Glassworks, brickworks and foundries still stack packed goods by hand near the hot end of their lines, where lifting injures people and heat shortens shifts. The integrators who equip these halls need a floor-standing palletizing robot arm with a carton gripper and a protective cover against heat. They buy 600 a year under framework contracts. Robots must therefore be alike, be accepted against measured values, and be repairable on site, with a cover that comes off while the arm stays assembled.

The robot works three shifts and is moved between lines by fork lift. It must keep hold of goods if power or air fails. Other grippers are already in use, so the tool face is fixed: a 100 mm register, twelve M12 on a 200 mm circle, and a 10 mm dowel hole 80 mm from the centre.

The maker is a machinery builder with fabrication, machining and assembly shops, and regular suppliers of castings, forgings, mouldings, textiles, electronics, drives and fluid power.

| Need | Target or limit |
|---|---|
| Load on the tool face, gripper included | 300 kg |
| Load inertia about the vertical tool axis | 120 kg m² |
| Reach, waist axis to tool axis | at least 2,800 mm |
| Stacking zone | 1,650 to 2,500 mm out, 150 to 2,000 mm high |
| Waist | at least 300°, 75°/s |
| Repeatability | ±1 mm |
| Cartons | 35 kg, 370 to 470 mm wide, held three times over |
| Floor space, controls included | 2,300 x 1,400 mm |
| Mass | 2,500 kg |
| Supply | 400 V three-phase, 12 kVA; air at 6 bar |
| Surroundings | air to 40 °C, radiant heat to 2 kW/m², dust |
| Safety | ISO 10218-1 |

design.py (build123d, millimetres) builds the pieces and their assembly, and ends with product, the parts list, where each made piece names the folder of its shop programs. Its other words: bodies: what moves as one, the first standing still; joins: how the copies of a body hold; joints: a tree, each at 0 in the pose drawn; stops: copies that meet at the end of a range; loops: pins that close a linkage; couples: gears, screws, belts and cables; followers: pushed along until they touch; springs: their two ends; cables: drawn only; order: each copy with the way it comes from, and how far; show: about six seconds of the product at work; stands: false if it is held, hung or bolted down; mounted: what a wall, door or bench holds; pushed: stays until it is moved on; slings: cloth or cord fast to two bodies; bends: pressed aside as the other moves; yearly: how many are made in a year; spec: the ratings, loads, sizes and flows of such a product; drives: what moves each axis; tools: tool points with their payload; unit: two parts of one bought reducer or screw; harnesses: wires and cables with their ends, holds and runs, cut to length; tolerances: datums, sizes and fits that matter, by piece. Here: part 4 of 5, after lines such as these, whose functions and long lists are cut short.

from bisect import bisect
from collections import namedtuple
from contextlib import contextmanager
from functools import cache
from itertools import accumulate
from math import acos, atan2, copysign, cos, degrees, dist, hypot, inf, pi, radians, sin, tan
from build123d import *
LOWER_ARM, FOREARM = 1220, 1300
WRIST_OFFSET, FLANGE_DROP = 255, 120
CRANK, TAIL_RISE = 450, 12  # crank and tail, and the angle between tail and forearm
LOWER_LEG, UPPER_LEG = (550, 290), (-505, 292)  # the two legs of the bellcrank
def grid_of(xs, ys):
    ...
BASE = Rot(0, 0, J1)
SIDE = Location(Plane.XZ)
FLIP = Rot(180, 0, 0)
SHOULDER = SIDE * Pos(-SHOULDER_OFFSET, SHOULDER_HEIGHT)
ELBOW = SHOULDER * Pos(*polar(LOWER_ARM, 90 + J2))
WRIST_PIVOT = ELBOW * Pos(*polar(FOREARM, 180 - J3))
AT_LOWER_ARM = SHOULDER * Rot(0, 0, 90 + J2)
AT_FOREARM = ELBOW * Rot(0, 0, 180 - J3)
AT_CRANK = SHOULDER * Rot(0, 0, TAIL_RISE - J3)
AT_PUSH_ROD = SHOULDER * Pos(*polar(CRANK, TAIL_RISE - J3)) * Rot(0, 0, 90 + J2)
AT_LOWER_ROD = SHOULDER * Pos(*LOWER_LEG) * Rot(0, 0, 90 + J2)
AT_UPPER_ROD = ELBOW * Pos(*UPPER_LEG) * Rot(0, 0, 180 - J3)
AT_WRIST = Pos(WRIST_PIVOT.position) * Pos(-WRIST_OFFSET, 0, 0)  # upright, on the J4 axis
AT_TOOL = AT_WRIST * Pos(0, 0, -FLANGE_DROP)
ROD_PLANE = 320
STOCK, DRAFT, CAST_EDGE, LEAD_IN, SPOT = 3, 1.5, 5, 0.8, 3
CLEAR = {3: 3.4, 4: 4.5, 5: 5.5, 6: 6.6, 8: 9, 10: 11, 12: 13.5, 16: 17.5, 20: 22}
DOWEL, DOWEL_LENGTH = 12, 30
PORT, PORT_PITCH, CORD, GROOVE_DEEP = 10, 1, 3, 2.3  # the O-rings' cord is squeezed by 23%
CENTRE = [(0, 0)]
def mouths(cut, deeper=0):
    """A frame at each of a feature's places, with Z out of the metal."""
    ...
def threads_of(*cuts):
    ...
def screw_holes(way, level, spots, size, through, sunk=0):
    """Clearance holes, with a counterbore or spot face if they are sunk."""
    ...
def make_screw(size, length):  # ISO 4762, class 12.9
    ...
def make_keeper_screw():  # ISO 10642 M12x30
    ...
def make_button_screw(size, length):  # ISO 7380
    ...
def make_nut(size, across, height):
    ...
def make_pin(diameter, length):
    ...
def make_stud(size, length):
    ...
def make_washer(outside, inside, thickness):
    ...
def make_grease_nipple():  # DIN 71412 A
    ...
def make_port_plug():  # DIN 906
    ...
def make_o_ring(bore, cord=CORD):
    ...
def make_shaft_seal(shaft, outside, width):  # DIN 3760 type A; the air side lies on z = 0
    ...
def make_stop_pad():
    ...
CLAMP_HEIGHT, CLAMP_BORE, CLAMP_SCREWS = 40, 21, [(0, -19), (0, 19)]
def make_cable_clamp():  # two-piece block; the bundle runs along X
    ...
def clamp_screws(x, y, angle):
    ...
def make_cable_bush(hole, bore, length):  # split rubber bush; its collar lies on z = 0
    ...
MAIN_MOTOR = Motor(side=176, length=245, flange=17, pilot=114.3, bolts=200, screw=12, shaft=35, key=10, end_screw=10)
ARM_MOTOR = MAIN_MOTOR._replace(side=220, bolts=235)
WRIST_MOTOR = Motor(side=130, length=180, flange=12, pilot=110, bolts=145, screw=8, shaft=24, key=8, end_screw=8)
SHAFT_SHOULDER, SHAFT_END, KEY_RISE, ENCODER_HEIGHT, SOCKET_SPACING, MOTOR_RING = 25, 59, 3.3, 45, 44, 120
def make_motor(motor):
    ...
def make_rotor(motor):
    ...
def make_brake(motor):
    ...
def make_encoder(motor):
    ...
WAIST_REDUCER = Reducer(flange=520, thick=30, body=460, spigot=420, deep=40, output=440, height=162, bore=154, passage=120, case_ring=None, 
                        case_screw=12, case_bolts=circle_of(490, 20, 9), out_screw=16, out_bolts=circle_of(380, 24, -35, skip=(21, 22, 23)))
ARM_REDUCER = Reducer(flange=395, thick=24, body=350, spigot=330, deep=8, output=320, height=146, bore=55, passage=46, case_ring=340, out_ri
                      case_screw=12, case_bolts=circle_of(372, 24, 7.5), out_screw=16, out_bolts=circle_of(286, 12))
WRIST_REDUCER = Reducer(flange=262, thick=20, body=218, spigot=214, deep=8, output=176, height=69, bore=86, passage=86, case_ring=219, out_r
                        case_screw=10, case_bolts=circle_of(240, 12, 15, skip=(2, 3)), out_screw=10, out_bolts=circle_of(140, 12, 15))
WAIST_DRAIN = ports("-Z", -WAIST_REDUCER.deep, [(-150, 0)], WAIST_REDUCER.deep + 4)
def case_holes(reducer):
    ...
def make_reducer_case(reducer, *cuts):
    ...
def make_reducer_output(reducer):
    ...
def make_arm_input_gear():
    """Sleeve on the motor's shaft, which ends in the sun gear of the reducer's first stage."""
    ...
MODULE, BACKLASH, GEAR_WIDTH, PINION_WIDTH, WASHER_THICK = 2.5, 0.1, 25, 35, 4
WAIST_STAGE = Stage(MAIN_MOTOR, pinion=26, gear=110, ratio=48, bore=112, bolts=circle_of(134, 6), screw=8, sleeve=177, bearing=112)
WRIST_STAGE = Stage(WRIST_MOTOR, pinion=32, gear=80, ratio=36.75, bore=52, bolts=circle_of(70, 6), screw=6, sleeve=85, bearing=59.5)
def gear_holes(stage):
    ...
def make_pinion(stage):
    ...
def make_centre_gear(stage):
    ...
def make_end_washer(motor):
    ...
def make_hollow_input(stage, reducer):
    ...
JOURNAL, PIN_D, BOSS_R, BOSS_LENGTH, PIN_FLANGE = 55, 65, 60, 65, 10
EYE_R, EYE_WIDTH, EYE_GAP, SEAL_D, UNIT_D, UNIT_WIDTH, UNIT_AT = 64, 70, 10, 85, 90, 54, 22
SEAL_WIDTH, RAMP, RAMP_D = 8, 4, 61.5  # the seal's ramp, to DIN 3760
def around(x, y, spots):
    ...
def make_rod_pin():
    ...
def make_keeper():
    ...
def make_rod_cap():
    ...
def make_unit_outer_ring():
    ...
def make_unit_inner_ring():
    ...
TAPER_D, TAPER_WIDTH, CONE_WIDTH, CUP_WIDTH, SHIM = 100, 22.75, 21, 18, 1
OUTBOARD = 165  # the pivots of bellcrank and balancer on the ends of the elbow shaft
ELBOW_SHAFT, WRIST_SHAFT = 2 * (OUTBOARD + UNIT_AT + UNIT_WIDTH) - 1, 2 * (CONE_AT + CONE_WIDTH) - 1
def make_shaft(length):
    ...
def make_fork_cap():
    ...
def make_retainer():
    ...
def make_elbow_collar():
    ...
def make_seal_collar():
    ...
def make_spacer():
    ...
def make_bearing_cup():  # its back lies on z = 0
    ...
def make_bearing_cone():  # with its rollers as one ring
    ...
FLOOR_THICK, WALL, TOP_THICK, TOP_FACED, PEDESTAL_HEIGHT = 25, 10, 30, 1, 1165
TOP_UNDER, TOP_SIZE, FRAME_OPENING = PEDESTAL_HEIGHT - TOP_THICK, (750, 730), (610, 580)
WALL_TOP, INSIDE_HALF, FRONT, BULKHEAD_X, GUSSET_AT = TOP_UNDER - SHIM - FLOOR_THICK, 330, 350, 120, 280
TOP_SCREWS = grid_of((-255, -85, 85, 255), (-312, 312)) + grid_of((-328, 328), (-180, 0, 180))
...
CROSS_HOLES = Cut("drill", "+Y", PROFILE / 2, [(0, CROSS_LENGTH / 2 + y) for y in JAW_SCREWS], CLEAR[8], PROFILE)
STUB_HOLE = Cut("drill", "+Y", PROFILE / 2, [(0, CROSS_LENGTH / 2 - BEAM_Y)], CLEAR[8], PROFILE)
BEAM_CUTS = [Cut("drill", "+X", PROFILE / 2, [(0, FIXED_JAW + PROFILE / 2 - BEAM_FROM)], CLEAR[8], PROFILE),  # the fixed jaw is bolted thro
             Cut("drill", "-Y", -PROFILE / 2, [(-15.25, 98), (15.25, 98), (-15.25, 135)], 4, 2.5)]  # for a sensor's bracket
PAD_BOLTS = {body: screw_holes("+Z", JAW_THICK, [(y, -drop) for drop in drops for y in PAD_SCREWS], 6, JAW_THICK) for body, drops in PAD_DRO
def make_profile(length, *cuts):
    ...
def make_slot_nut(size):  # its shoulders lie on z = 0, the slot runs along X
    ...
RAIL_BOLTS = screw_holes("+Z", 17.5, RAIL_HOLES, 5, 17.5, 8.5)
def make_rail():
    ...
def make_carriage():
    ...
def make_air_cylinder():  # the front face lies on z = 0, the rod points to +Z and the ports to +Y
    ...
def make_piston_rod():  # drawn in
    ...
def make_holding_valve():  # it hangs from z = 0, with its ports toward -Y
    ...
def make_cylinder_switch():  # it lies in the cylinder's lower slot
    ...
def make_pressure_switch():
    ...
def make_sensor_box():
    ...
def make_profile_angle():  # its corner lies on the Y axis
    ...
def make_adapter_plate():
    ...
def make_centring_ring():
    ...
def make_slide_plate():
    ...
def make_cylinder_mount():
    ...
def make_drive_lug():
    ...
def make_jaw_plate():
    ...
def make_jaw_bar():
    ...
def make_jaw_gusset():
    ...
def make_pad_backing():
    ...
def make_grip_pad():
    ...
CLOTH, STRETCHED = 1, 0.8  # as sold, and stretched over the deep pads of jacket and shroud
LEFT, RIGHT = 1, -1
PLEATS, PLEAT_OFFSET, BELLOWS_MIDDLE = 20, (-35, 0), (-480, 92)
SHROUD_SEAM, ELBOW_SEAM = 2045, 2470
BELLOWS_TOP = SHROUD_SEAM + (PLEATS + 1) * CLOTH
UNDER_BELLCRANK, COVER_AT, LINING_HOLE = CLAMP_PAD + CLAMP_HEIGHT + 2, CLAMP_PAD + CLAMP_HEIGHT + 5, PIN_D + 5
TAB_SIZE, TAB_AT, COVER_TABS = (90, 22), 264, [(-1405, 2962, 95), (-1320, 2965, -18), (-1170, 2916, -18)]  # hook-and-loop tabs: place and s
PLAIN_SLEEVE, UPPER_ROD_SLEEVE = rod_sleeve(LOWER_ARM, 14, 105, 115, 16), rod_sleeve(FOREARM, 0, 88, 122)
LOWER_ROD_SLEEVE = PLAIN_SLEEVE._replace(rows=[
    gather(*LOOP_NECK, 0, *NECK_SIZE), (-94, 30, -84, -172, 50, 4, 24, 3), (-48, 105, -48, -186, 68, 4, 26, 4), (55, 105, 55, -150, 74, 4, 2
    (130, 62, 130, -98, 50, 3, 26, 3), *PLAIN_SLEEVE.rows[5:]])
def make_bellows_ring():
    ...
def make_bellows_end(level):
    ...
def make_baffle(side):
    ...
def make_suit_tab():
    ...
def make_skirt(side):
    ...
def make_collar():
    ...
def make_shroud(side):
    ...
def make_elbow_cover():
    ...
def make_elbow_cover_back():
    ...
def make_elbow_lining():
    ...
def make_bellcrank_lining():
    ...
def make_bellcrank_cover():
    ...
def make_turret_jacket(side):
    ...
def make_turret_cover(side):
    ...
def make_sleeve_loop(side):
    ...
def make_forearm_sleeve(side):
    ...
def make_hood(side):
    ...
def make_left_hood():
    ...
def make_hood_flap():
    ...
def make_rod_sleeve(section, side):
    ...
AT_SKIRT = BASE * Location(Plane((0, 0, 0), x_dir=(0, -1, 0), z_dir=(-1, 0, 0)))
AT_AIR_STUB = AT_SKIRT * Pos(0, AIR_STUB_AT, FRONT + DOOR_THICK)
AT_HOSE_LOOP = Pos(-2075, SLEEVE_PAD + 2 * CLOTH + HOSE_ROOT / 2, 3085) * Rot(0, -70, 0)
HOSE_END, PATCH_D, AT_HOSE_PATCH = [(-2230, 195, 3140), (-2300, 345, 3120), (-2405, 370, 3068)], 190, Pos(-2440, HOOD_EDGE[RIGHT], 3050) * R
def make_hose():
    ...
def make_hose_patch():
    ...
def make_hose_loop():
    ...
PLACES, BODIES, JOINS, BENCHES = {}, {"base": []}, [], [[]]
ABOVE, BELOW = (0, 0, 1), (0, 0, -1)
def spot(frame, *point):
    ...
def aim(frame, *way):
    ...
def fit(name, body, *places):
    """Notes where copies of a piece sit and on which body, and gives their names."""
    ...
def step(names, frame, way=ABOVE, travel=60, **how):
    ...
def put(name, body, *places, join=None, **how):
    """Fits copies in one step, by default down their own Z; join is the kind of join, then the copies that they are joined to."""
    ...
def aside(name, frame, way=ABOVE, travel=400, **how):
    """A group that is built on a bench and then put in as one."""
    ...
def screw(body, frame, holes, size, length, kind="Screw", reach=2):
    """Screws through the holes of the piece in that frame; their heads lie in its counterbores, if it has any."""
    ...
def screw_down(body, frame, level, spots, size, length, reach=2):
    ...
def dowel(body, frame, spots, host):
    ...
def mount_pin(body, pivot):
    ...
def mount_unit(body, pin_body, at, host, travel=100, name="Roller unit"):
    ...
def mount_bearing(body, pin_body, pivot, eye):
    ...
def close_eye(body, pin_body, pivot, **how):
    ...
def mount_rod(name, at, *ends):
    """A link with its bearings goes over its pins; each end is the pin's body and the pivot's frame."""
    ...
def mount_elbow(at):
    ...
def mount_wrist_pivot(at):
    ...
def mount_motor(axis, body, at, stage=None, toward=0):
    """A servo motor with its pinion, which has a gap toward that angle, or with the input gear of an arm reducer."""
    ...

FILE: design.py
def mount_reducer(name, reducer, case, output, length, *more):
    """case and output are each a body and its frame."""
    with aside(f"sealed {output[0] if more else case[0]} reducer", case[1], travel=100):
        step([*fit(f"{name} reducer case", *case), *fit(f"{name} reducer output", *output), *more], case[1])
        put(f"{name} output O-ring", output[0], output[1] * Pos(0, 0, reducer.height - GROOVE_DEEP / 2))
        if reducer.case_ring:
            put(f"{name} case O-ring", case[0], case[1] * Pos(0, 0, GROOVE_DEEP / 2), way=BELOW)
    if length:
        screw(*case, [case_holes(reducer)], reducer.case_screw, length)


def close_ports(body, frame, *holes, filler=True):
    """A grease nipple in the first port of a chamber, and plugs in those that vent and drain it."""
    places = [frame * at for cut in holes for at in mouths(cut)]
    if filler:
        put("Grease nipple", body, places.pop(0), travel=12)
    put("Port plug", body, *places, travel=12)


def mount_clamp(body, frame, x, y, angle, rise=0):
    at = frame * Pos(x, y, rise) * Rot(0, 0, angle)
    put("Cable clamp", body, at)
    screw(body, at, screw_holes("+Z", CLAMP_HEIGHT, CLAMP_SCREWS, 6, CLAMP_HEIGHT, 9), 6, 40 + rise)


# Pedestal
ACROSS = Location(Plane.YZ)
FLOOR = put("Floor plate", "base", BASE)
put("Bulkhead", "base", BASE * ACROSS * Pos(0, 0, BULKHEAD_X), join=("weld", FLOOR), way=(0, 1, 0))
put("Front wall", "base", BASE * ACROSS * Pos(0, 0, -FRONT), join=("weld", FLOOR), way=(0, 1, 0))
for side, turn in ((LEFT, 180), (RIGHT, 0)):
    wall = put("Side wall", "base", BASE * SIDE * Pos(0, 0, side * (INSIDE_HALF + WALL / 2) - WALL / 2), join=("weld", FLOOR, "Bulkhead-1", "Front wall-1"),
               way=(0, 0, side))
    foot = BASE * Rot(0, 0, turn) * ACROSS * Pos(INSIDE_HALF + WALL, FLOOR_THICK)
    pocket = put("Fork pocket", "base", foot * Pos(POCKET_SIZE[0] / 2, POCKET_SIZE[1] / 2, -POCKET_LENGTH / 2), join=("weld", FLOOR, wall), way=(1, 0, 0),
                 travel=250)
    put("Gusset", "base", *(foot * Pos(0, 0, x - WALL / 2) for x in (-GUSSET_AT, GUSSET_AT)), join=("weld", FLOOR, wall, pocket), way=(1, 0, 0), travel=250)
    leg = BASE * Pos(LEG_ROOT[0], -side * LEG_ROOT[1], FLOOR_THICK) * Rot(0, 0, 180 + side * LEG_SPLAY)
    with aside(f"outrigger {turn}", leg, travel=200):
        sole = put("Outrigger sole", "base", leg)
        cap = put("Outrigger cap", "base", leg, join=("weld", sole))
        put("Outrigger", "base", *(leg * SIDE * Pos(0, 0, z) for z in (-LEG_WIDTH / 2, LEG_INSIDE / 2)), join=("weld", sole, cap, FLOOR), way=(0, 1, 0),
            travel=150)
        put("Nut M12", "base", leg * Pos(LEG_FOOT, 0) * FLIP)
        put("Levelling foot", "base", leg * Pos(LEG_FOOT, 0, -FLOOR_THICK), way=BELOW)
put("Top frame", "base", BASE * Pos(0, 0, WALL_TOP), join=("weld", "Bulkhead-1", "Front wall-1", "Side wall-1", "Side wall-2"))
HINGES = [BASE * Pos(FRONT - KNUCKLE_D / 2, -INSIDE_HALF - WALL - KNUCKLE_D / 2, z) for z in HINGE_HEIGHTS]
put("Hinge knuckle", "base", *(at * Pos(0, 0, -KNUCKLE_LENGTH) for at in HINGES), join=("weld", "Side wall-1"), way=(0, -1, 0))
AT_TOP = BASE * Pos(0, 0, TOP_UNDER)
put("Peel shim", "base", *(AT_TOP * Pos(x, y, -SHIM) for x, y in TOP_SCREWS))
put("Top plate", "base", AT_TOP)
screw("base", AT_TOP, TOP_BOLTS, 16, 35)
AT_POST = AT_TOP * Pos(POST_AT, 0, TOP_THICK) * Rot(0, 0, -90)
put("Stop post", "base", AT_POST)
screw("base", AT_POST, POST_BOLTS, 20, 60)

# Controller
PANEL, DOOR = BASE * ACROSS * Pos(0, 0, BULKHEAD_X + WALL), BASE * ACROSS * Pos(0, 0, FRONT + DOOR_THICK)
AT_TRANSFORMER, AT_BOARD = BASE * Pos(*TRANSFORMER_AT, FLOOR_THICK), PANEL * Pos(*BOARD_AT, BOARD_RISE)
put("Earth stud", "base", *(PANEL * Pos(*at) for at in EARTH_STUDS.values()), join=("weld", "Bulkhead-1"))
put("Pillar", "base", *(PANEL * Pos(*at) for at in PILLARS), join=("weld", "Bulkhead-1"))
put("Transformer", "base", AT_TRANSFORMER, way=(1, 0, 0), travel=400)
screw_down("base", AT_TRANSFORMER, 5, TRANSFORMER_HOLES, 8, 25, TRANSFORMER_HEIGHT + 10)
for name, unit in UNITS.items():
    put(name, "base", PANEL * Pos(*unit.at), travel=250)
    screw_down("base", PANEL * Pos(*unit.at), UNIT_PLATE, unit.holes, unit.screw, 12)
put("Fan", "base", PANEL * Pos(*FAN_AT), travel=250)
screw_down("base", PANEL * Pos(*FAN_AT), 38, FAN_HOLES, 4, 45)
put("Standoff", "base", *(AT_BOARD * Pos(x, y, -BOARD_RISE) for x, y in BOARD_HOLES))
put("Stop board", "base", AT_BOARD, travel=250)
screw_down("base", AT_BOARD, BOARD_THICK, BOARD_HOLES, 3, 6)
put("Grommet", "base", PANEL * Pos(*GROMMET_AT), join=("press", "Bulkhead-1"))
AT_HATCH = AT_SKIRT * Pos(0, 0, FRONT)
with aside("hatch", AT_HATCH):
    put("Air stub", "base", AT_AIR_STUB, join=("weld", put("Hatch", "base", AT_HATCH)))
    put("Blower", "base", AT_HATCH * Pos(0, AIR_STUB_AT), way=BELOW)
    screw_down("base", AT_AIR_STUB, 0, BLOWER_HOLES, 5, 12)
screw_down("base", AT_HATCH, DOOR_THICK, HATCH_SCREWS, 5, 12)
put("Air filter", "base", AT_HATCH * Pos(0, FILTER_AT), path=[aim(AT_HATCH, 0, 0, 60), [0, 0, 115], aim(AT_HATCH, 0, 0, 300)])
screw_down("base", AT_HATCH * Pos(0, FILTER_AT), 3, FILTER_SCREWS, 5, 12, 60)
put("Cable bush", "base", PANEL * Pos(*BUSH_AT), join=("press", "Bulkhead-1"))

# J1
WAIST, AT_TURRET = Pos(0, 0, PEDESTAL_HEIGHT - TOP_FACED), Pos(0, 0, TURRET_Z)
AT_LEVER = AT_TURRET * Pos(*LEVER_AT)
AT_WAIST_MOTOR = AT_TURRET * Pos(*WAIST_MOTOR_AT, MOTOR_PAD) * Rot(0, 0, 90)
AT_WAIST_GEAR = AT_TURRET * Pos(0, 0, MOTOR_PAD - SHAFT_SHOULDER - PINION_WIDTH) * Rot(0, 0, WAIST_MOTOR_ANGLE)
with aside("waist reducer", WAIST):
    mount_reducer("Waist", WAIST_REDUCER, ("base", BASE * WAIST), ("turret", WAIST), 0, *fit("Waist reducer input", "J1 gear", AT_WAIST_GEAR))
    put("Tube seal", "base", WAIST * Pos(0, 0, 2 - WAIST_REDUCER.deep), join=("press", "Waist reducer case-1"), way=BELOW)
    close_ports("base", BASE * WAIST, WAIST_DRAIN, filler=False)
    put("Waist gear", "J1 gear", AT_WAIST_GEAR)
    screw("J1 gear", AT_WAIST_GEAR, gear_holes(WAIST_STAGE), 8, 30)
screw("base", BASE * WAIST, [case_holes(WAIST_REDUCER)], 12, 55)
with aside("turret", WAIST):
    put("Turret", "turret", AT_TURRET)
    put("Cable tube", "turret", AT_TURRET * Pos(0, 0, DECK - TUBE_LENGTH), join=("press", "Turret-1"), way=BELOW, travel=100)
    put("Stop pin", "turret", *(AT_TURRET * Pos(x, y, STOP_PIN_DEEP - STOP_PIN_LENGTH) for x, y in STOP_PINS), join=("press", "Turret-1"), way=BELOW,
        travel=STOP_PIN_LENGTH)
    put("Stop lever", "stop lever", AT_LEVER * Pos(0, 0, -LEVER_THICK - 1), way=BELOW)
    put("Lever pivot", "turret", AT_LEVER * Pos(0, 0, PIVOT_DEEP) * FLIP, travel=PIVOT_LENGTH)
    screw_down("turret", AT_LEVER * FLIP, PIVOT_LENGTH - PIVOT_DEEP, CENTRE, 16, 100)
screw("turret", AT_TURRET, TURRET_BOLTS, 16, 100)
close_ports("turret", AT_TURRET, TURRET_PORTS)
put("Earth screw", "turret", AT_TURRET * Pos(*DECK_EARTH, DECK - SPOT))
put("Cable bush", "turret", AT_TURRET * Pos(0, 0, DECK), join=("press", "Cable tube-1"))
put("Stop pad", "turret", *(AT_TURRET * Pos(x, y, seat) for seat, pads in ((FRONT_SEAT, FRONT_PADS), (REAR_SEAT, REAR_PADS)) for x, y in pads))
mount_clamp("turret", AT_TURRET * Pos(0, 0, DECK - SPOT), *DECK_CLAMP)

# J2 and J3
MIRRORED, OUTWARD = Rot(0, 180, 0), Pos(0, 0, HUB_FACE)
LEFT_CHEEK, RIGHT_CHEEK = SHOULDER * Pos(0, 0, CHEEK_AT), SHOULDER * MIRRORED * Pos(0, 0, CHEEK_AT)
AT_J2_MOTOR, AT_J3_MOTOR = LEFT_CHEEK * Pos(0, 0, CHEEK_BOSS), RIGHT_CHEEK * Pos(0, 0, CHEEK_BOSS)
for link, at, facing, cheek, on in (("Crank", AT_CRANK, MIRRORED, "Right cheek", RIGHT_CHEEK), ("Lower arm", AT_LOWER_ARM, Pos(), "Left cheek", LEFT_CHEEK)):
    dowel("turret", on, around(0, CHEEK_FOOT, FOOT_DOWELS), "Turret-1")
    with aside(link.lower(), on, path=[aim(on, 0, 0, SUPPORT_WIDTH + 12), [0, 0, 700]]):
        put(link, link.lower(), at)
        if link == "Crank":
            close_ports("crank", at, CRANK_PORTS, filler=False)
            mount_pin("crank", at * Pos(CRANK, 0, CRANK_FACE))
            mount_unit("crank", "lower arm", at * Pos(0, 0, SUPPORT_AT), "Crank-1", name="Shoulder bearing")
        else:
            close_ports("lower arm", at, ARM_PORTS, filler=False)
            put("Shoulder journal", "lower arm", at * Pos(0, 0, SUPPORT_AT), way=BELOW)
            screw("lower arm", at * Pos(0, 0, SUPPORT_AT), JOURNAL_BOLTS, 12, 35)
            mount_clamp("lower arm", at * Pos(0, 0, SHOULDER_PAD) * FLIP, *ARM_CLAMPS[0])
            mount_clamp("lower arm", at * Pos(0, 0, CLAMP_PAD), *ARM_CLAMPS[1])
        mount_reducer("Arm", ARM_REDUCER, (link.lower(), at * facing * OUTWARD), ("turret", SHOULDER * facing * OUTWARD), 45)
        put(cheek, "turret", on)
        screw("turret", on, OUTPUT_BOLTS, 16, 50)
        close_ports("turret", on, *(RIGHT_PORTS if link == "Crank" else LEFT_PORTS)[:2])
    screw("turret", on, FOOT_BOLTS, 20, 60)
    put("Window bush", "turret", on * Pos(*RIGHT_WINDOW if link == "Crank" else LEFT_WINDOW, CHEEK_WEB), join=("press", f"{cheek}-1"))
for clamp in SIDE_CLAMPS:
    put("Clamp post", "turret", *(AT_TURRET * Pos(x, y, DECK - SPOT) for x, y in clamp_screws(*clamp)))
    mount_clamp("turret", AT_TURRET * Pos(0, 0, DECK - SPOT), *clamp, CLAMP_POST)
mount_motor("J2", "turret", AT_J2_MOTOR)
mount_motor("J3", "turret", AT_J3_MOTOR)

# Forearm and push rod
with aside("forearm", AT_LOWER_ARM, (1, 0, 0)):
    put("Forearm", "forearm", AT_FOREARM)
    dowel("forearm", AT_FOREARM * Pos(0, 0, LAP_FACE) * FLIP, [(x, -y) for x, y in LAP_DOWELS], "Forearm-1")
    put("Tail", "forearm", AT_FOREARM, way=BELOW, travel=100)
    screw("forearm", AT_FOREARM, LAP_BOLTS, 20, 60)
    mount_pin("forearm", AT_FOREARM * Pos(*TAIL_AT, TAIL_FACE))
    for clamp in FOREARM_CLAMPS:
        mount_clamp("forearm", AT_FOREARM * Pos(0, 0, CLAMP_PAD), *clamp)
mount_elbow(AT_LOWER_ARM * Pos(LOWER_ARM, 0))
mount_rod("Push rod", AT_PUSH_ROD, ("crank", AT_PUSH_ROD * Pos(0, 0, CRANK_FACE)), ("forearm", AT_PUSH_ROD * Pos(LOWER_ARM, 0, TAIL_FACE)))
mount_motor("J1", "turret", AT_WAIST_MOTOR, WAIST_STAGE, WAIST_MOTOR_ANGLE + 270)

# Eye and piston screw are tightened against each other to 250 N m, which preloads the stud to three times the springs' pull.
SPRINGS = ("Inner spring", "Balancer spring")
AT_BALANCER = ELBOW * Pos(0, 0, -OUTBOARD - EYE_GAP - EYE_WIDTH / 2) * Rot(0, 0, degrees(atan2(ANCHOR_RISE - ELBOW_AT[1], -ELBOW_AT[0])))
DOWN_BALANCER, UNDER_EYE = AT_BALANCER * Rot(0, 90, 0), Pos(0, 0, -EYE_GAP - EYE_WIDTH / 2)
TOP_EYE, ANCHOR_EYE = AT_BALANCER * FLIP, AT_BALANCER * Pos(BALANCER_SPAN, 0) * Rot(0, 0, 180)
with aside("balancer", TOP_EYE, turn={"at": spot(ELBOW), "axis": aim(SIDE), "angle": 35}):
    put("Can lid", "balancer can", DOWN_BALANCER * Pos(0, 0, SHANK))
    put("Balancer can", "balancer can", DOWN_BALANCER * Pos(0, 0, CAN_START), join=("weld", "Can lid-1"))
    mount_bearing("balancer can", "forearm", TOP_EYE * UNDER_EYE, put("Balancer eye", "balancer can", TOP_EYE, way=(-1, 0, 0)))
    screw_down("balancer can", DOWN_BALANCER, SHANK + CAN_HEAD, CENTRE, PULL_SCREW, 45, CAN_LENGTH)
    put("Grease nipple", "balancer can", DOWN_BALANCER * Pos(0, 0, SHANK) * mouths(LID_PORT)[0], travel=12)
    with aside("spring pack", DOWN_BALANCER, travel=CAN_LENGTH):
        put("Pull rod", "balancer rod", DOWN_BALANCER * Pos(0, 0, PULL_ROD_AT))
        piston = DOWN_BALANCER * Pos(0, 0, SPRING_AT - PISTON_THICK)
        put("Guide ring", "balancer rod", piston, join=("press", put("Piston", "balancer rod", piston, way=BELOW)), travel=PULL_ROD + 60)
        screw_down("balancer rod", piston * FLIP, -PISTON.inside[0][1], CENTRE, PULL_SCREW, 50, PULL_SCREW + 2)
        put("Spring guide", "balancer rod", DOWN_BALANCER * Pos(0, 0, SPRING_AT), join=("press", "Piston-1"), travel=PULL_ROD + 40)
        for spring in SPRINGS:
            put(spring, "balancer rod", DOWN_BALANCER * Pos(0, 0, SPRING_AT), travel=PULL_ROD + 40)
        put("Gland", "balancer can", DOWN_BALANCER * Pos(0, 0, GLAND_AT - GLAND_SPIGOT), travel=130)
        put("Gland bush", "balancer can", DOWN_BALANCER * Pos(0, 0, GLAND_AT), join=("press", "Gland-1"), travel=120)
        put("Stud", "balancer rod", DOWN_BALANCER * Pos(0, 0, PULL_ROD_AT + PULL_ROD + 25))
        put("Balancer eye", "balancer rod", ANCHOR_EYE, way=(-1, 0, 0))
        mount_bearing("balancer rod", "turret", ANCHOR_EYE * UNDER_EYE, "Balancer eye-2")
    for angle in GLAND_ANGLES:
        screw("balancer can", DOWN_BALANCER * Pos(0, 0, CAN_START) * Rot(0, 0, angle), [CAN_HOLE], 10, 25, "Button screw")
mount_pin("turret", SHOULDER * Pos(0, ANCHOR_RISE, -CHEEK_AT))
close_eye("balancer can", "forearm", TOP_EYE * UNDER_EYE)
close_eye("balancer rod", "turret", ANCHOR_EYE * UNDER_EYE, path=[aim(SIDE, 0, 0, 11), [150, 0, 150]])

# Wrist
UNDER_WRIST = AT_WRIST * Pos(0, 0, WRIST_FLOOR) * MIRRORED
AT_WRIST_MOTOR = AT_WRIST * Pos(*WRIST_MOTOR_AT, WRIST_PAD) * Rot(0, 0, -90)
AT_WRIST_GEAR = AT_WRIST * Pos(0, 0, WRIST_PAD - SHAFT_SHOULDER - PINION_WIDTH)
with aside("wrist", AT_WRIST, (-1, 0, 0)):
    put("Wrist housing", "wrist", AT_WRIST)
    with aside("wrist reducer", UNDER_WRIST, travel=100):
        mount_reducer("Wrist", WRIST_REDUCER, ("wrist", UNDER_WRIST), ("tool", UNDER_WRIST), 0, *fit("Wrist reducer input", "J4 gear", AT_WRIST_GEAR))
        put("Wrist gear", "J4 gear", AT_WRIST_GEAR)
        screw("J4 gear", AT_WRIST_GEAR, gear_holes(WRIST_STAGE), 6, 30)
    screw("wrist", UNDER_WRIST, [case_holes(WRIST_REDUCER)], 10, 40)
    put("Tool flange", "tool", AT_TOOL, way=BELOW)
    screw("tool", AT_TOOL, FLANGE_BOLTS, 10, 25)
    close_ports("tool", AT_TOOL, WRIST_DRAIN, filler=False)
    put("Stem seal", "wrist", AT_WRIST * Pos(0, 0, WRIST_DECK - SPOT - 1) * FLIP, join=("press", "Wrist housing-1"), way=BELOW)
    with aside("union", AT_WRIST, travel=200):
        step(fit("Union housing", "wrist", AT_WRIST) + fit("Union stem", "tool", AT_TOOL), AT_WRIST)
        put("Stem O-ring", "tool", AT_TOOL * Pos(0, 0, 14.5), way=BELOW, travel=20)
    put("Stem nut", "tool", AT_TOOL, way=BELOW)
    screw_down("wrist", AT_WRIST, WRIST_DECK - SPOT + 6, UNION_SCREWS, 6, 14)
    close_ports("wrist", AT_WRIST, WRIST_PORTS)
    mount_clamp("wrist", AT_WRIST * Pos(0, 0, WRIST_DECK - SPOT), *WRIST_CLAMP)
    mount_motor("J4", "wrist", AT_WRIST_MOTOR, WRIST_STAGE)
    dowel("wrist", WRIST_PIVOT * Pos(-WRIST_OFFSET, 0, HORN_SEAT), HORN_DOWELS, "Wrist housing-1")
    with aside("horn", SIDE, travel=100):
        put("Wrist horn", "wrist", WRIST_PIVOT)
        mount_pin("wrist", WRIST_PIVOT * Pos(*UPPER_LEG, ROD_BOSS))
    put("Washer M16", "wrist", *(WRIST_PIVOT * at for at in mouths(HORN_BOLTS[0], HORN_BOLTS[0].depth)))
    screw("wrist", WRIST_PIVOT * Pos(0, 0, HORN_WASHER), HORN_BOLTS, 16, 80)
mount_wrist_pivot(WRIST_PIVOT)

# Bracket and bellcrank of the levelling linkage
with aside("rod bracket", SIDE, (0, 1, 0)):
    put("Rod bracket", "turret", SHOULDER)
    mount_pin("turret", SHOULDER * Pos(*LOWER_LEG, ROD_BOSS))
screw("turret", LEFT_CHEEK, BRACKET_BOLTS, 16, 65)
put("Dowel", "turret", *(LEFT_CHEEK * Pos(x, y, -DOWEL_LENGTH / 2) for x, y in BRACKET_DOWELS), join=("press", "Left cheek-1"))
with aside("bellcrank", SIDE):
    mount_bearing("bellcrank", "forearm", ELBOW * Pos(0, 0, OUTBOARD), put("Bellcrank", "bellcrank", ELBOW))
    for leg in (LOWER_LEG, UPPER_LEG):
        mount_pin("bellcrank", ELBOW * Pos(*leg, ROD_BOSS))
close_eye("bellcrank", "forearm", ELBOW * Pos(0, 0, OUTBOARD))

# Gripper
AT_ADAPTER, AT_SLIDE = AT_TOOL * Pos(0, 0, -ADAPTER_THICK), AT_TOOL * Pos(0, 0, SLIDE_UNDER)
AT_MOUNT = AT_TOOL * Location(Plane((CYLINDER_X, CYLINDER_Y, CYLINDER_Z), x_dir=(0, -1, 0), z_dir=(-1, 0, 0)))
AT_CYLINDER, AT_LUG = AT_MOUNT * Rot(0, 0, 90), AT_MOUNT * Pos(0, 0, CYLINDER_X - LUG_X - LUG_THICK)
AT_VALVE, AT_BOX = AT_ADAPTER * Pos(*VALVE_AT), AT_ADAPTER * Pos(*BOX_AT) * FLIP
AT_PRESSURE_SWITCH = AT_VALVE * mouths(PRESSURE_PORT)[0]
CROSSWISE = Pos(PROFILE / 2, CROSS_LENGTH / 2, -PROFILE / 2) * Rot(90, 0, 0)


def mount_jaw(body, at, outer_screws):
    """A welded jaw under its cross profile; the frame lies on top of that profile, with X outward."""
    put("Cross profile", body, at * CROSSWISE, way=(0, -1, 0))
    bar = at * Pos(0, 0, -PROFILE - JAW_BAR_THICK)
    with aside(f"{body} plate", at, BELOW):
        top = put("Jaw bar", body, bar)
        blade = put("Jaw plate", body, bar * ACROSS, join=("weld", top), way=(0, -1, 0))
        put("Jaw gusset", body, *(bar * Pos(JAW_THICK, y) * SIDE for y in (JAW_THICK - JAW_WIDTH / 2, JAW_WIDTH / 2)), join=("weld", top, blade),
            way=(1, 0, 0), travel=80)
        for drop in PAD_DROPS[body]:
            backing = put("Pad backing", body, bar * ACROSS * Pos(0, -drop, -PAD_THICK), way=BELOW)
            put("Grip pad", body, bar * ACROSS * Pos(0, -drop, -2 * PAD_THICK), join=("glue", backing), way=BELOW)
        screw(body, bar * ACROSS, PAD_BOLTS[body], 6, 14, "Button screw")
    for ys, length in ((JAW_SCREWS[1:3], 60), (JAW_SCREWS[::3], outer_screws)):
        screw_down(body, bar * FLIP, 0, grid_of((PROFILE / 2,), ys), 8, length)

def mount_beam(side):
    """A beam with its rail, and its stub between two angles."""
    y, middle = -side * BEAM_Y, STUB_X + PROFILE / 2
    under = AT_TOOL * Pos(0, y, BEAM_UNDER) * FLIP
    angles = [under * Pos(middle, 0) * Rot(0, 0, turn) * Pos(PROFILE / 2, 0) for turn in (0, 180)]
    on_beam, on_stub = ([at * leg for at in angles] for leg in (Pos(ANGLE_HOLE, 0), Pos(0, 0, ANGLE_HOLE) * ACROSS))
    with aside(f"beam {y}", AT_TOOL, BELOW):
        put("Beam", "tool", AT_TOOL * Pos(BEAM_FROM, y, BEAM_UNDER + PROFILE / 2) * Rot(0, 90, 0))
        put("Slot nut M8", "tool", *(AT_ADAPTER * Pos(x, y, -LIP) for x, at in BEAM_SCREWS if at == y),
            *(at * Pos(0, 0, -LIP) for at in (under * Pos(middle, 0), *on_beam)), way=(1, 0, 0), travel=BEAM_LENGTH)
        put("Slot nut M5", "tool", *(under * Pos(RAIL_X + x, 0, -LIP) for x, _ in RAIL_HOLES), way=(-1, 0, 0), travel=BEAM_LENGTH)
        put("Rail", "tool", under * Pos(RAIL_X, 0))
        screw("tool", under * Pos(RAIL_X, 0), RAIL_BOLTS, 5, 20)
        for x in CARRIAGES:
            put("Carriage", "jaw", under * Pos(x, 0), way=(-1, 0, 0), travel=RAIL_LENGTH)
        put("Stub profile", "tool", AT_TOOL * Pos(middle, 0, BEAM_UNDER) * Rot(0, 0, 90 + 90 * side) * Pos(-PROFILE / 2, 0) * CROSSWISE, way=(0, -1, 0))
        screw_down("tool", under, PROFILE, [(middle, 0)], 8, 50)
        put("Slot nut M8", "tool", *(at * Pos(0, 0, -LIP) for at in on_stub), way=(1, 0, 0), travel=STUB_LENGTH)
        put("Profile angle", "tool", *angles)
        for at in on_beam + on_stub:
            screw_down("tool", at, ANGLE_WALL, CENTRE, 8, 16)


put("Centring ring", "tool", AT_TOOL * Pos(0, 0, -7.5), way=BELOW)
put("Tool dowel", "tool", AT_TOOL * Pos(*TOOL_DOWEL[0], -10), join=("press", "Tool flange-1"), way=BELOW)
with aside("gripper", AT_TOOL, BELOW):
    put("Adapter plate", "tool", AT_ADAPTER)
    put("Cylinder mount", "tool", AT_MOUNT, way=(0, -1, 0))
    screw("tool", AT_ADAPTER, MOUNT_BOLTS, 6, 30)
    put("Holding valve", "tool", AT_VALVE, way=BELOW)
    screw("tool", AT_ADAPTER, VALVE_BOLTS, 6, 30)
    put("Pressure switch", "tool", AT_PRESSURE_SWITCH, travel=15)
    put("Sensor box", "tool", AT_BOX, travel=30)
    screw("tool", AT_BOX, BOX_BOLTS, 5, 20)
    step(fit("Air cylinder", "tool", AT_CYLINDER) + fit("Piston rod", "jaw", AT_CYLINDER * Pos(0, 0, JAW_TRAVEL[1])), AT_MOUNT, BELOW, 200)
    screw("tool", AT_MOUNT, MOUNT_CUTS[:1], 8, 25)
    put("Cylinder switch", "tool", *(AT_CYLINDER * Pos(0, 0, z) for z in SWITCHES_AT), join=("clamp", "Air cylinder-1"), way=(-1, 0, 0))
    put("Rod nut", "jaw", AT_LUG * Pos(0, 0, -8))
    put("Drive lug", "jaw", AT_LUG)
    mount_beam(LEFT)
    mount_beam(RIGHT)
    screw_down("tool", AT_ADAPTER, ADAPTER_THICK, BEAM_SCREWS, 8, 30)
    put("Slide plate", "jaw", AT_SLIDE, way=BELOW)
    screw("jaw", AT_SLIDE, CARRIAGE_BOLTS, 5, 12)
    screw("jaw", AT_SLIDE, LUG_BOLTS, 6, 16)
    mount_jaw("jaw", AT_SLIDE * Pos(MOVING_JAW, 0) * Rot(0, 0, 180), 60)
    mount_jaw("tool", AT_TOOL * Pos(FIXED_JAW, 0, BEAM_UNDER), 100)
    for name, rise in (("Washer M8", 0), ("Nut M8", 2)):
        put(name, "tool", *(AT_TOOL * Pos(FIXED_JAW + PROFILE / 2, y, BEAM_UNDER + rise + PROFILE * (abs(y) == BEAM_Y)) for y in JAW_SCREWS),
            path=[[0, 0, 14], [120, 0, 0], [0, 0, -400]])
screw("tool", AT_ADAPTER, ADAPTER_BOLTS, 12, 30)

# Switch plate and door close the cabinet once the robot is wired
with aside("switch plate", DOOR, travel=150):
    put("Switch plate", "base", DOOR * Pos(0, 0, -DOOR_THICK))
    put("Earth stud", "base", DOOR * Pos(*SWITCH_EARTH_AT, -DOOR_THICK) * FLIP, join=("weld", "Switch plate-1"))
    for at, front, back in ((ISOLATOR_AT, "Isolator knob", "Isolator"), (INLET_AT, "Mains inlet", "Mains terminals"), (STOP_AT, "Stop button", "Stop contacts"),
                            (AIR_INLET_AT, "Air inlet", "Air inlet nut"), (MODE_AT, "Mode key", "Mode contacts"),
                            (PENDANT_AT, "Pendant socket", "Pendant terminals"), (CELL_AT, "Cell socket", "Cell terminals"),
                            (SIGNALS_AT, "Signal socket", "Signal terminals")):
        put(front, "base", DOOR * Pos(*at))
        put(back, "base", DOOR * Pos(*at), way=BELOW)
    put("Battery box", "base", DOOR * Pos(*BATTERY_BOX.at))
    screw_down("base", DOOR * Pos(*BATTERY_BOX.at), UNIT_PLATE, BATTERY_BOX.holes, BATTERY_BOX.screw, 12)
screw_down("base", DOOR, 0, SWITCH_SCREWS, 5, 12)
with aside("door", DOOR, travel=150):
    put("Door", "base", DOOR * Pos(0, 0, -DOOR_THICK))
    put("Earth stud", "base", DOOR * Pos(*DOOR_EARTH_AT, -DOOR_THICK) * FLIP, join=("weld", "Door-1"))
    put("Hinge knuckle", "base", *HINGES, join=("weld", "Door-1"), way=(-1, 0, 0))
put("Hinge pin", "base", *HINGES, travel=2 * KNUCKLE_LENGTH + 5)
screw_down("base", DOOR, 0, DOOR_SCREWS, 5, 12)

# Levelling rods
mount_rod("Lower rod", AT_LOWER_ROD * Pos(0, 0, ROD_PLANE), ("turret", AT_LOWER_ROD * Pos(0, 0, ROD_BOSS)),
          ("bellcrank", AT_LOWER_ROD * Pos(LOWER_ARM, 0, ROD_BOSS)))
mount_rod("Upper rod", AT_UPPER_ROD * Pos(0, 0, ROD_PLANE), ("bellcrank", AT_UPPER_ROD * Pos(0, 0, ROD_BOSS)),
          ("wrist", AT_UPPER_ROD * Pos(FOREARM, 0, ROD_BOSS)))

# Bellows, shroud, elbow cover, hood, sleeve loop and hose fold between two links. Shroud and elbow cover meet on the balancer's can.
# The left panels are wrapped round the arm behind bellcrank and rods.
SIDES, WRAPPED = ((LEFT, "Left"), (RIGHT, "Right")), {"in_place": "wound"}
for turn in (0, 180):
    put("Collar", "base", Rot(0, 0, turn) * AT_SKIRT, join=("glue", "Top plate-1"), **WRAPPED)
for side, hand in SIDES:
    put(f"{hand} baffle", "base", AT_SKIRT, join=("glue", f"Side wall-{1 if side == LEFT else 2}"), way=(side, 0, 0), travel=250)
put("Front skirt", "base", AT_SKIRT, join=("glue", "Top plate-1"), travel=1200)
put("Rear skirt", "base", AT_SKIRT, join=("sew", "Front skirt-1"), way=BELOW, travel=700)
AT_BELLOWS = Pos(*BELLOWS_MIDDLE, SHROUD_SEAM - CLOTH)
with aside("bellows", AT_BELLOWS, **WRAPPED):
    RINGS = [put("Bellows foot", "turret", AT_BELLOWS, join=("sew", "Left turret jacket-1", "Right turret jacket-1"))]
    for k in range(1, PLEATS + 1):
        RINGS.append(put("Bellows ring", "turret", AT_BELLOWS * Pos(0, 0, k * CLOTH), join=("sew", RINGS[-1]), travel=10))
    RINGS.append(put("Bellows head", "turret", Pos(*BELLOWS_MIDDLE, BELLOWS_TOP - CLOTH), join=("sew", RINGS[-1], "Left shroud-1", "Right shroud-1"),
                     travel=10))
for side, hand in SIDES:
    how = WRAPPED if side == LEFT else {"way": BELOW, "travel": 700}
    put(f"{hand} forearm sleeve", "forearm", SIDE, **how)
    put(f"{hand} turret jacket", "turret", SIDE, **how)
    put(f"{hand} shroud", "balancer can", SIDE, **how)
    put(f"{hand} turret cover", "turret", SIDE, join=("glue", f"Arm encoder-{1 if side == LEFT else 2}"), way=(0, 0, side), travel=400)
    put(f"{hand} hood", "wrist", SIDE, **how)
    JOINS += [[f"{hand} baffle-1", "Front skirt-1", "sew"], *([f"{hand} {first}-1", f"{hand} {second}-1", "sew"] for first, second in (
        ("turret jacket", "turret cover"), ("hood", "forearm sleeve")))]
put("Elbow cover back", "balancer can", SIDE, join=("sew", "Right shroud-1", "Right forearm sleeve-1"), way=BELOW, travel=700)
put("Elbow cover", "balancer can", SIDE, join=("sew", "Left shroud-1", "Elbow cover back-1", "Left forearm sleeve-1"), **WRAPPED)
put("Elbow lining", "balancer can", SIDE * Pos(0, 0, UNDER_BELLCRANK), join=("sew", "Elbow cover-1", "Left forearm sleeve-1"), **WRAPPED)
put("Hood flap", "wrist", SIDE, join=("sew", "Left hood-1", "Right hood-1"), **WRAPPED)
put("Bellcrank lining", "bellcrank", SIDE * Pos(0, 0, COVER_AT - CLOTH), join=("sew", "Bellcrank cover-1"), **WRAPPED)
put("Bellcrank cover", "bellcrank", SIDE, join=("glue", "Rod cap-5"), **WRAPPED)
put("Suit tab", "bellcrank", *(SIDE * Pos(x, y, TAB_AT) * Rot(0, 0, slant) for x, y, slant in COVER_TABS), join=("sew", "Bellcrank cover-1"))
put("Hose loop", "forearm", AT_HOSE_LOOP, join=("sew", "Right forearm sleeve-1"), way=(0, 1, 0))
put("Hose patch", "wrist", AT_HOSE_PATCH, join=("sew", "Right hood-1"))
put("Air hose", "wrist", Pos(), join=("sew", "Hose loop-1", "Hose patch-1"), in_place="threaded")
JOINS += [["Right forearm sleeve-1", "Forearm-1", "glue"], ["Left hood-1", "Wrist horn-1", "glue"], ["Right hood-1", "Wrist motor-1", "glue"],
          ["Air hose-1", "Air stub-1", "press"], ["Collar-1", "Collar-2", "sew"],
          ["Right shroud-1", "Balancer can-1", "glue"], ["Elbow cover back-1", "Balancer can-1", "glue"],
          *([f"Left {name}-1", f"Right {name}-1", "sew"] for name in ("forearm sleeve", "turret jacket", "shroud", "hood"))]
for rod, at, cap in (("Lower", AT_LOWER_ROD, "Rod cap-6"), ("Upper", AT_UPPER_ROD, "Rod cap-9")):
    back = put(f"{rod} sleeve back", f"{rod.lower()} rod", at * Pos(0, 0, ROD_PLANE), in_place="wound")
    JOINS.append([put(f"{rod} sleeve", f"{rod.lower()} rod", at * Pos(0, 0, ROD_PLANE), join=("sew", back), travel=100), cap, "glue"])
put("Suit tab", "lower rod", AT_LOWER_ROD * Pos(255, 63, ROD_PLANE) * Rot(0, 0, -10.5), join=("sew", "Lower sleeve-1"), way=(0, 1, 0), travel=20)
put("Sleeve loop back", "turret", AT_LOWER_ROD * Pos(0, 0, ROD_PLANE), join=("sew", "Left turret cover-1", "Lower sleeve back-1"), **WRAPPED)
put("Sleeve loop", "turret", AT_LOWER_ROD * Pos(0, 0, ROD_PLANE), join=("sew", "Sleeve loop back-1", "Lower sleeve-1"), **WRAPPED)


def copies(name, piece):
    return [place * piece for place in PLACES[name]]


if __name__ == "__main__":
    assembly = Compound(children=[
        *copies("Floor plate", make_floor_plate()),  # Floor plate
        *copies("Side wall", make_side_wall()),  # Side wall
        *copies("Front wall", make_front_wall()),  # Front wall
        *copies("Bulkhead", make_bulkhead()),  # Bulkhead
        *copies("Air stub", make_air_stub()),  # Air stub
        *copies("Gusset", make_gusset()),  # Gusset
        *copies("Fork pocket", make_fork_pocket()),  # Fork pocket
        *copies("Top frame", make_top_frame()),  # Top frame
        *copies("Stop post", make_stop_post()),  # Stop post
        *copies("Hatch", make_hatch()),  # Hatch
        *copies("Top plate", make_top_plate()),  # Top plate
        *copies("Outrigger", make_outrigger()),  # Outrigger
        *copies("Outrigger sole", make_outrigger_sole()),  # Outrigger sole
        *copies("Outrigger cap", make_outrigger_cap()),  # Outrigger cap
        *copies("Door", make_door()),  # Door
        *copies("Switch plate", make_switch_plate()),  # Switch plate
        *copies("Pillar", make_pillar()),  # Pillar
        *copies("Stop board", make_stop_board()),  # Stop board
        *copies("Turret", make_turret()),  # Turret
        *copies("Cable tube", make_cable_tube()),  # Cable tube
        *copies("Stop lever", make_stop_lever()),  # Stop lever
        *copies("Lever pivot", make_lever_pivot()),  # Lever pivot
        *copies("Waist gear", make_centre_gear(WAIST_STAGE)),  # Waist gear
        *copies("Waist pinion", make_pinion(WAIST_STAGE)),  # Waist pinion
        *copies("Waist pinion washer", make_end_washer(MAIN_MOTOR)),  # Waist pinion washer
        *copies("Left cheek", make_left_cheek()),  # Left cheek
        *copies("Right cheek", make_right_cheek()),  # Right cheek
        *copies("Lower arm", make_lower_arm()),  # Lower arm
        *copies("Shoulder journal", make_shoulder_journal()),  # Shoulder journal
        *copies("Crank", make_crank()),  # Crank
        *copies("Push rod", make_push_rod()),  # Push rod
        *copies("Forearm", make_forearm()),  # Forearm
        *copies("Tail", make_tail()),  # Tail
        *copies("Elbow shaft", make_shaft(ELBOW_SHAFT)),  # Elbow shaft
        *copies("Wrist shaft", make_shaft(WRIST_SHAFT)),  # Wrist shaft
        *copies("Seal collar", make_seal_collar()),  # Seal collar
        *copies("Spacer", make_spacer()),  # Spacer
        *copies("Elbow collar", make_elbow_collar()),  # Elbow collar
        *copies("Bearing retainer", make_retainer()),  # Bearing retainer
        *copies("Fork cap", make_fork_cap()),  # Fork cap
        *copies("Rod pin", make_rod_pin()),  # Rod pin
        *copies("Keeper", make_keeper()),  # Keeper
        *copies("Rod cap", make_rod_cap()),  # Rod cap
        *copies("Rod bracket", make_rod_bracket()),  # Rod bracket
        *copies("Bellcrank", make_bellcrank()),  # Bellcrank
        *copies("Lower rod", make_levelling_rod(LOWER_ARM)),  # Lower rod
        *copies("Upper rod", make_levelling_rod(FOREARM)),  # Upper rod
        *copies("Balancer eye", make_balancer_eye()),  # Balancer eye
        *copies("Balancer can", make_balancer_can()),  # Balancer can
        *copies("Can lid", make_can_lid()),  # Can lid
        *copies("Gland", make_gland()),  # Gland
        *copies("Piston", make_piston()),  # Piston
        *copies("Spring guide", make_spring_guide()),  # Spring guide
        *copies("Pull rod", make_pull_rod()),  # Pull rod
        *copies("Balancer spring", make_spring(OUTER_SPRING)),  # Balancer spring
        *copies("Inner spring", make_spring(INNER_SPRING)),  # Inner spring
        *copies("Wrist housing", make_wrist_housing()),  # Wrist housing
        *copies("Wrist horn", make_wrist_horn()),  # Wrist horn
        *copies("Wrist gear", make_centre_gear(WRIST_STAGE)),  # Wrist gear
        *copies("Wrist pinion", make_pinion(WRIST_STAGE)),  # Wrist pinion
        *copies("Wrist pinion washer", make_end_washer(WRIST_MOTOR)),  # Wrist pinion washer
        *copies("Tool flange", make_tool_flange()),  # Tool flange
        *copies("Centring ring", make_centring_ring()),  # Centring ring
        *copies("Adapter plate", make_adapter_plate()),  # Adapter plate
        *copies("Beam", make_profile(BEAM_LENGTH, *BEAM_CUTS)),  # Beam
        *copies("Cross profile", make_profile(CROSS_LENGTH, CROSS_HOLES)),  # Cross profile
        *copies("Stub profile", make_profile(STUB_LENGTH, STUB_HOLE)),  # Stub profile
        *copies("Cylinder mount", make_cylinder_mount()),  # Cylinder mount
        *copies("Drive lug", make_drive_lug()),  # Drive lug
        *copies("Slide plate", make_slide_plate()),  # Slide plate
        *copies("Jaw bar", make_jaw_bar()),  # Jaw bar
        *copies("Jaw plate", make_jaw_plate()),  # Jaw plate
        *copies("Jaw gusset", make_jaw_gusset()),  # Jaw gusset
        *copies("Pad backing", make_pad_backing()),  # Pad backing
        *copies("Grip pad", make_grip_pad()),  # Grip pad
        *copies("Front skirt", make_skirt(LEFT)),  # Front skirt
        *copies("Rear skirt", make_skirt(RIGHT)),  # Rear skirt
        *copies("Left baffle", make_baffle(LEFT)),  # Left baffle
        *copies("Right baffle", make_baffle(RIGHT)),  # Right baffle
        *copies("Collar", make_collar()),  # Collar
        *copies("Left turret cover", make_turret_cover(LEFT)),  # Left turret cover
        *copies("Right turret cover", make_turret_cover(RIGHT)),  # Right turret cover
        *copies("Left turret jacket", make_turret_jacket(LEFT)),  # Left turret jacket
        *copies("Right turret jacket", make_turret_jacket(RIGHT)),  # Right turret jacket
        *copies("Left shroud", make_shroud(LEFT)),  # Left shroud
        *copies("Right shroud", make_shroud(RIGHT)),  # Right shroud
        *copies("Elbow cover", make_elbow_cover()),  # Elbow cover
        *copies("Elbow cover back", make_elbow_cover_back()),  # Elbow cover back
        *copies("Elbow lining", make_elbow_lining()),  # Elbow lining
        *copies("Bellcrank lining", make_bellcrank_lining()),  # Bellcrank lining
        *copies("Bellcrank cover", make_bellcrank_cover()),  # Bellcrank cover
        *copies("Bellows foot", make_bellows_end(SHROUD_SEAM)),  # Bellows foot
        *copies("Bellows ring", make_bellows_ring()),  # Bellows ring
        *copies("Bellows head", make_bellows_end(BELLOWS_TOP)),  # Bellows head
        *copies("Left forearm sleeve", make_forearm_sleeve(LEFT)),  # Left forearm sleeve
        *copies("Right forearm sleeve", make_forearm_sleeve(RIGHT)),  # Right forearm sleeve
        *copies("Left hood", make_left_hood()),  # Left hood
        *copies("Hood flap", make_hood_flap()),  # Hood flap
        *copies("Right hood", make_hood(RIGHT)),  # Right hood
        *copies("Lower sleeve", make_rod_sleeve(LOWER_ROD_SLEEVE, LEFT)),  # Lower sleeve
        *copies("Lower sleeve back", make_rod_sleeve(LOWER_ROD_SLEEVE, RIGHT)),  # Lower sleeve back
        *copies("Sleeve loop", make_sleeve_loop(LEFT)),  # Sleeve loop
        *copies("Sleeve loop back", make_sleeve_loop(RIGHT)),  # Sleeve loop back
        *copies("Upper sleeve", make_rod_sleeve(UPPER_ROD_SLEEVE, LEFT)),  # Upper sleeve
        *copies("Upper sleeve back", make_rod_sleeve(UPPER_ROD_SLEEVE, RIGHT)),  # Upper sleeve back
        *copies("Hose loop", make_hose_loop()),  # Hose loop
        *copies("Hose patch", make_hose_patch()),  # Hose patch
        *copies("Suit tab", make_suit_tab()),  # Suit tab
        *copies("Waist reducer case", make_reducer_case(WAIST_REDUCER, WAIST_DRAIN)),  # Waist reducer case
        *copies("Waist reducer output", make_reducer_output(WAIST_REDUCER)),  # Waist reducer output
        *copies("Waist reducer input", make_hollow_input(WAIST_STAGE, WAIST_REDUCER)),  # Waist reducer input
        *copies("Arm reducer case", make_reducer_case(ARM_REDUCER)),  # Arm reducer case
        *copies("Arm reducer output", make_reducer_output(ARM_REDUCER)),  # Arm reducer output
        *copies("Arm input gear", make_arm_input_gear()),  # Arm input gear
        *copies("Wrist reducer case", make_reducer_case(WRIST_REDUCER)),  # Wrist reducer case
        *copies("Wrist reducer output", make_reducer_output(WRIST_REDUCER)),  # Wrist reducer output
        *copies("Wrist reducer input", make_hollow_input(WRIST_STAGE, WRIST_REDUCER)),  # Wrist reducer input
        *copies("Main motor", make_motor(MAIN_MOTOR)),  # Main motor
        *copies("Main rotor", make_rotor(MAIN_MOTOR)),  # Main rotor
        *copies("Main brake", make_brake(MAIN_MOTOR)),  # Main brake
        *copies("Main encoder", make_encoder(MAIN_MOTOR)),  # Main encoder
        *copies("Arm motor", make_motor(ARM_MOTOR)),  # Arm motor
        *copies("Arm rotor", make_rotor(ARM_MOTOR)),  # Arm rotor
        *copies("Arm brake", make_brake(ARM_MOTOR)),  # Arm brake
        *copies("Arm encoder", make_encoder(ARM_MOTOR)),  # Arm encoder
        *copies("Wrist motor", make_motor(WRIST_MOTOR)),  # Wrist motor
        *copies("Wrist rotor", make_rotor(WRIST_MOTOR)),  # Wrist rotor
        *copies("Wrist brake", make_brake(WRIST_MOTOR)),  # Wrist brake
        *copies("Wrist encoder", make_encoder(WRIST_MOTOR)),  # Wrist encoder
        *copies("Roller unit outer ring", make_unit_outer_ring()),  # Roller unit outer ring
        *copies("Roller unit inner ring", make_unit_inner_ring()),  # Roller unit inner ring
        *copies("Shoulder bearing outer ring", make_support_outer_ring()),  # Shoulder bearing outer ring
        *copies("Shoulder bearing inner ring", make_support_inner_ring()),  # Shoulder bearing inner ring
        *copies("Bearing cup", make_bearing_cup()),  # Bearing cup
        *copies("Bearing cone", make_bearing_cone()),  # Bearing cone
        *copies("Eye seal", make_shaft_seal(PIN_D, SEAL_D, SEAL_WIDTH)),  # Eye seal
        *copies("Fork seal", make_shaft_seal(70, TAPER_D, 10)),  # Fork seal
        *copies("Tube seal", make_shaft_seal(TUBE_D, WAIST_REDUCER.passage, 12)),  # Tube seal
        *copies("Stem seal", make_shaft_seal(STEM_D, 62, 7)),  # Stem seal
        *copies("Motor O-ring", make_o_ring(MOTOR_RING)),  # Motor O-ring
        *copies("Waist output O-ring", make_o_ring(WAIST_REDUCER.out_ring)),  # Waist output O-ring
        *copies("Arm output O-ring", make_o_ring(ARM_REDUCER.out_ring)),  # Arm output O-ring
        *copies("Arm case O-ring", make_o_ring(ARM_REDUCER.case_ring)),  # Arm case O-ring
        *copies("Wrist output O-ring", make_o_ring(WRIST_REDUCER.out_ring)),  # Wrist output O-ring
        *copies("Wrist case O-ring", make_o_ring(WRIST_REDUCER.case_ring)),  # Wrist case O-ring
        *copies("Stem O-ring", make_o_ring(*STEM_RING)),  # Stem O-ring
        *copies("Grease nipple", make_grease_nipple()),  # Grease nipple
        *copies("Port plug", make_port_plug()),  # Port plug
        *copies("Shim", make_washer(TAPER_D - 0.2, 80, SHIM)),  # Shim
        *copies("Peel shim", make_washer(40, 17, SHIM)),  # Peel shim
        *copies("Washer M16", make_washer(30, 17, HORN_WASHER)),  # Washer M16

        *copies("Stem nut", make_stem_nut()),  # Stem nut
        *copies("Washer M8", make_washer(24, 8.4, 2)),  # Washer M8
        *copies("Gland bush", make_gland_bush()),  # Gland bush
        *copies("Guide ring", make_guide_ring()),  # Guide ring
        *copies("Stop pin", make_pin(STOP_PIN_D + 0.02, STOP_PIN_LENGTH)),  # Stop pin
        *copies("Stop pad", make_stop_pad()),  # Stop pad
        *copies("Levelling foot", make_levelling_foot()),  # Levelling foot
        *copies("Cable clamp", make_cable_clamp()),  # Cable clamp
        *copies("Clamp post", make_washer(14, CLEAR[6], CLAMP_POST)),  # Clamp post
        *copies("Cable bush", make_cable_bush(TUBE_BORE, BUSH_BORE, 24)),  # Cable bush
        *copies("Window bush", make_cable_bush(WINDOW_D, 21, WINDOW_DEEP - 2)),  # Window bush
        *copies("Union housing", make_union_housing()),  # Union housing
        *copies("Union stem", make_union_stem()),  # Union stem
        *copies("Air cylinder", make_air_cylinder()),  # Air cylinder
        *copies("Piston rod", make_piston_rod()),  # Piston rod
        *copies("Holding valve", make_holding_valve()),  # Holding valve
        *copies("Cylinder switch", make_cylinder_switch()),  # Cylinder switch
        *copies("Pressure switch", make_pressure_switch()),  # Pressure switch
        *copies("Sensor box", make_sensor_box()),  # Sensor box
        *copies("Profile angle", make_profile_angle()),  # Profile angle
        *copies("Rail", make_rail()),  # Rail
        *copies("Carriage", make_carriage()),  # Carriage
        *copies("Slot nut M8", make_slot_nut(8)),  # Slot nut M8
        *copies("Slot nut M5", make_slot_nut(5)),  # Slot nut M5
        *copies("Servo amplifier", make_unit(AMPLIFIER, fins=14)),  # Servo amplifier
        *copies("Contactor pair", make_unit(CONTACTORS)),  # Contactor pair
        *copies("Power supply", make_unit(POWER_SUPPLY)),  # Power supply
        *copies("Battery box", make_battery_box()),  # Battery box
        *copies("Air valve", make_unit(AIR_VALVE)),  # Air valve
        *copies("Braking resistor", make_unit(RESISTOR, fins=10)),  # Braking resistor
        *copies("Transformer", make_transformer()),  # Transformer
        *copies("Fan", make_fan()),  # Fan
        *copies("Blower", make_blower()),  # Blower
        *copies("Air filter", make_air_filter()),  # Air filter
        *copies("Grommet", make_cable_bush(GROMMET_HOLE, 7, WALL)),  # Grommet
        *copies("Hinge knuckle", make_hinge_knuckle()),  # Hinge knuckle
        *copies("Hinge pin", make_hinge_pin()),  # Hinge pin
        *copies("Isolator knob", make_isolator_knob()),  # Isolator knob
        *copies("Isolator", make_door_block(DOOR_HOLES[ISOLATOR_AT], 70, 75)),  # Isolator
        *copies("Mains inlet", make_door_fitting(DOOR_HOLES[INLET_AT], 66, (33, 6), (28, 6), (28, 45), (25, 45), (25, 10), (0, 10))),  # Mains inlet
        *copies("Mains terminals", make_door_block(DOOR_HOLES[INLET_AT], 60, 45)),  # Mains terminals
        *copies("Stop button", make_door_fitting(DOOR_HOLES[STOP_AT], 30, (15, 18), (20, 20), (20, 28), (12, 33), (0, 34))),  # Stop button
        *copies("Stop contacts", make_door_block(DOOR_HOLES[STOP_AT], 36, 44)),  # Stop contacts
        *copies("Air inlet", make_door_fitting(DOOR_HOLES[AIR_INLET_AT], 22, (11, 6), (7, 6), (7, 16), (4, 16), (4, 2), (0, 2))),  # Air inlet
        *copies("Air inlet nut", make_door_block(DOOR_HOLES[AIR_INLET_AT], 22, 20)),  # Air inlet nut
        *copies("Earth stud", make_earth_stud()),  # Earth stud
        *copies("Earth screw", make_earth_stud(EARTH_SHANK)),  # Earth screw
        *copies("Mode key", make_mode_key()),  # Mode key
        *copies("Mode contacts", make_door_block(DOOR_HOLES[MODE_AT], 36, 44)),  # Mode contacts
        *copies("Pendant socket", make_socket(PENDANT_AT, 23)),  # Pendant socket
        *copies("Pendant terminals", make_door_block(DOOR_HOLES[PENDANT_AT], 44, 30)),  # Pendant terminals
        *copies("Cell socket", make_socket(CELL_AT, 15)),  # Cell socket
        *copies("Cell terminals", make_door_block(DOOR_HOLES[CELL_AT], 38, 30)),  # Cell terminals
        *copies("Signal socket", make_socket(SIGNALS_AT, 15)),  # Signal socket
        *copies("Signal terminals", make_door_block(DOOR_HOLES[SIGNALS_AT], 32, 30)),  # Signal terminals
        *copies("Standoff", make_standoff()),  # Standoff
        *copies("Dowel", make_pin(DOWEL, DOWEL_LENGTH)),  # Dowel
        *copies("Tool dowel", make_pin(10, 20)),  # Tool dowel
        *copies("Stud", make_stud(PULL_SCREW, 50)),  # Stud
        *copies("Keeper screw", make_keeper_screw()),  # Keeper screw
        *copies("Rod nut", make_nut(ROD_THREAD, 24, 8)),  # Rod nut
        *copies("Nut M12", make_nut(12, 18, 10.8)),  # Nut M12
        *copies("Nut M8", make_nut(8, 13, 6.8)),  # Nut M8
        *copies("Air hose", make_hose()),  # Air hose
        *copies("Button screw M6x14", make_button_screw(6, 14)),  # Button screw M6x14
        *copies("Button screw M10x25", make_button_screw(10, 25)),  # Button screw M10x25
        *copies("Screw M3x6", make_screw(3, 6)),  # Screw M3x6
        *copies("Screw M4x45", make_screw(4, 45)),  # Screw M4x45
        *copies("Screw M5x12", make_screw(5, 12)),  # Screw M5x12
        *copies("Screw M5x20", make_screw(5, 20)),  # Screw M5x20
        *copies("Screw M6x12", make_screw(6, 12)),  # Screw M6x12
        *copies("Screw M6x14", make_screw(6, 14)),  # Screw M6x14
        *copies("Screw M6x16", make_screw(6, 16)),  # Screw M6x16
        *copies("Screw M6x30", make_screw(6, 30)),  # Screw M6x30
        *copies("Screw M6x40", make_screw(6, 40)),  # Screw M6x40
        *copies("Screw M6x110", make_screw(6, 110)),  # Screw M6x110
        *copies("Screw M8x16", make_screw(8, 16)),  # Screw M8x16
        *copies("Screw M8x25", make_screw(8, 25)),  # Screw M8x25
        *copies("Screw M8x30", make_screw(8, 30)),  # Screw M8x30
        *copies("Screw M8x50", make_screw(8, 50)),  # Screw M8x50
        *copies("Screw M8x60", make_screw(8, 60)),  # Screw M8x60
        *copies("Screw M8x100", make_screw(8, 100)),  # Screw M8x100
        *copies("Screw M10x25", make_screw(10, 25)),  # Screw M10x25
        *copies("Screw M10x40", make_screw(10, 40)),  # Screw M10x40
        *copies("Screw M10x140", make_screw(10, 140)),  # Screw M10x140
        *copies("Screw M12x30", make_screw(12, 30)),  # Screw M12x30
        *copies("Screw M12x35", make_screw(12, 35)),  # Screw M12x35
        *copies("Screw M12x45", make_screw(12, 45)),  # Screw M12x45
        *copies("Screw M12x55", make_screw(12, 55)),  # Screw M12x55
        *copies("Screw M16x35", make_screw(16, 35)),  # Screw M16x35
        *copies("Screw M16x50", make_screw(16, 50)),  # Screw M16x50
        *copies("Screw M16x65", make_screw(16, 65)),  # Screw M16x65
        *copies("Screw M16x80", make_screw(16, 80)),  # Screw M16x80
        *copies("Screw M16x100", make_screw(16, 100)),  # Screw M16x100
        *copies("Screw M20x45", make_screw(20, 45)),  # Screw M20x45
        *copies("Screw M20x50", make_screw(20, 50)),  # Screw M20x50
        *copies("Screw M20x60", make_screw(20, 60)),  # Screw M20x60
    ])


def made(name, material, finish, *cuts, **more):
    threads = threads_of(*cuts) + more.pop("threads", [])
    return name, {"folder": name.lower().replace(" ", "_"), "material": material, "finish": finish, **({"threads": threads} if threads else {}), **more}


def bought(name, what, finish, grams, *cuts, **more):
    threads = threads_of(*cuts) + more.pop("threads", [])
    return name, {"bought": what, "finish": finish, "grams": grams, **({"threads": threads} if threads else {}), **more}


def axial_thread(male, size, pitch, start, end):
    return [{"male": male, "d": size, "pitch": pitch, "from": [0, 0, start], "to": [0, 0, end]}]


def door_thread(male, at):
    return axial_thread(male, DOOR_HOLES[at] - 0.5, 1.5, -DOOR_THICK, -DOOR_THICK - 12)


def hinge(name, on, moves, frame, **more):
    return {"name": name, "type": "hinge", "on": on, "moves": moves, "at": spot(frame), "axis": aim(frame), **more}


def pin_joint(first, second, frame):
    return {"between": [first, second], "at": spot(frame), "axis": aim(frame)}


# The aluminium castings are sized for the alloy as cast, and their loaded threads are two diameters deep.
IRON, CAST_ALUMINIUM, MILD, PLATE_ALUMINIUM, EXTRUSION = "ductile iron", "aluminium A356", "mild steel S235", "aluminium 6061-T6", "aluminium 6063-T6"
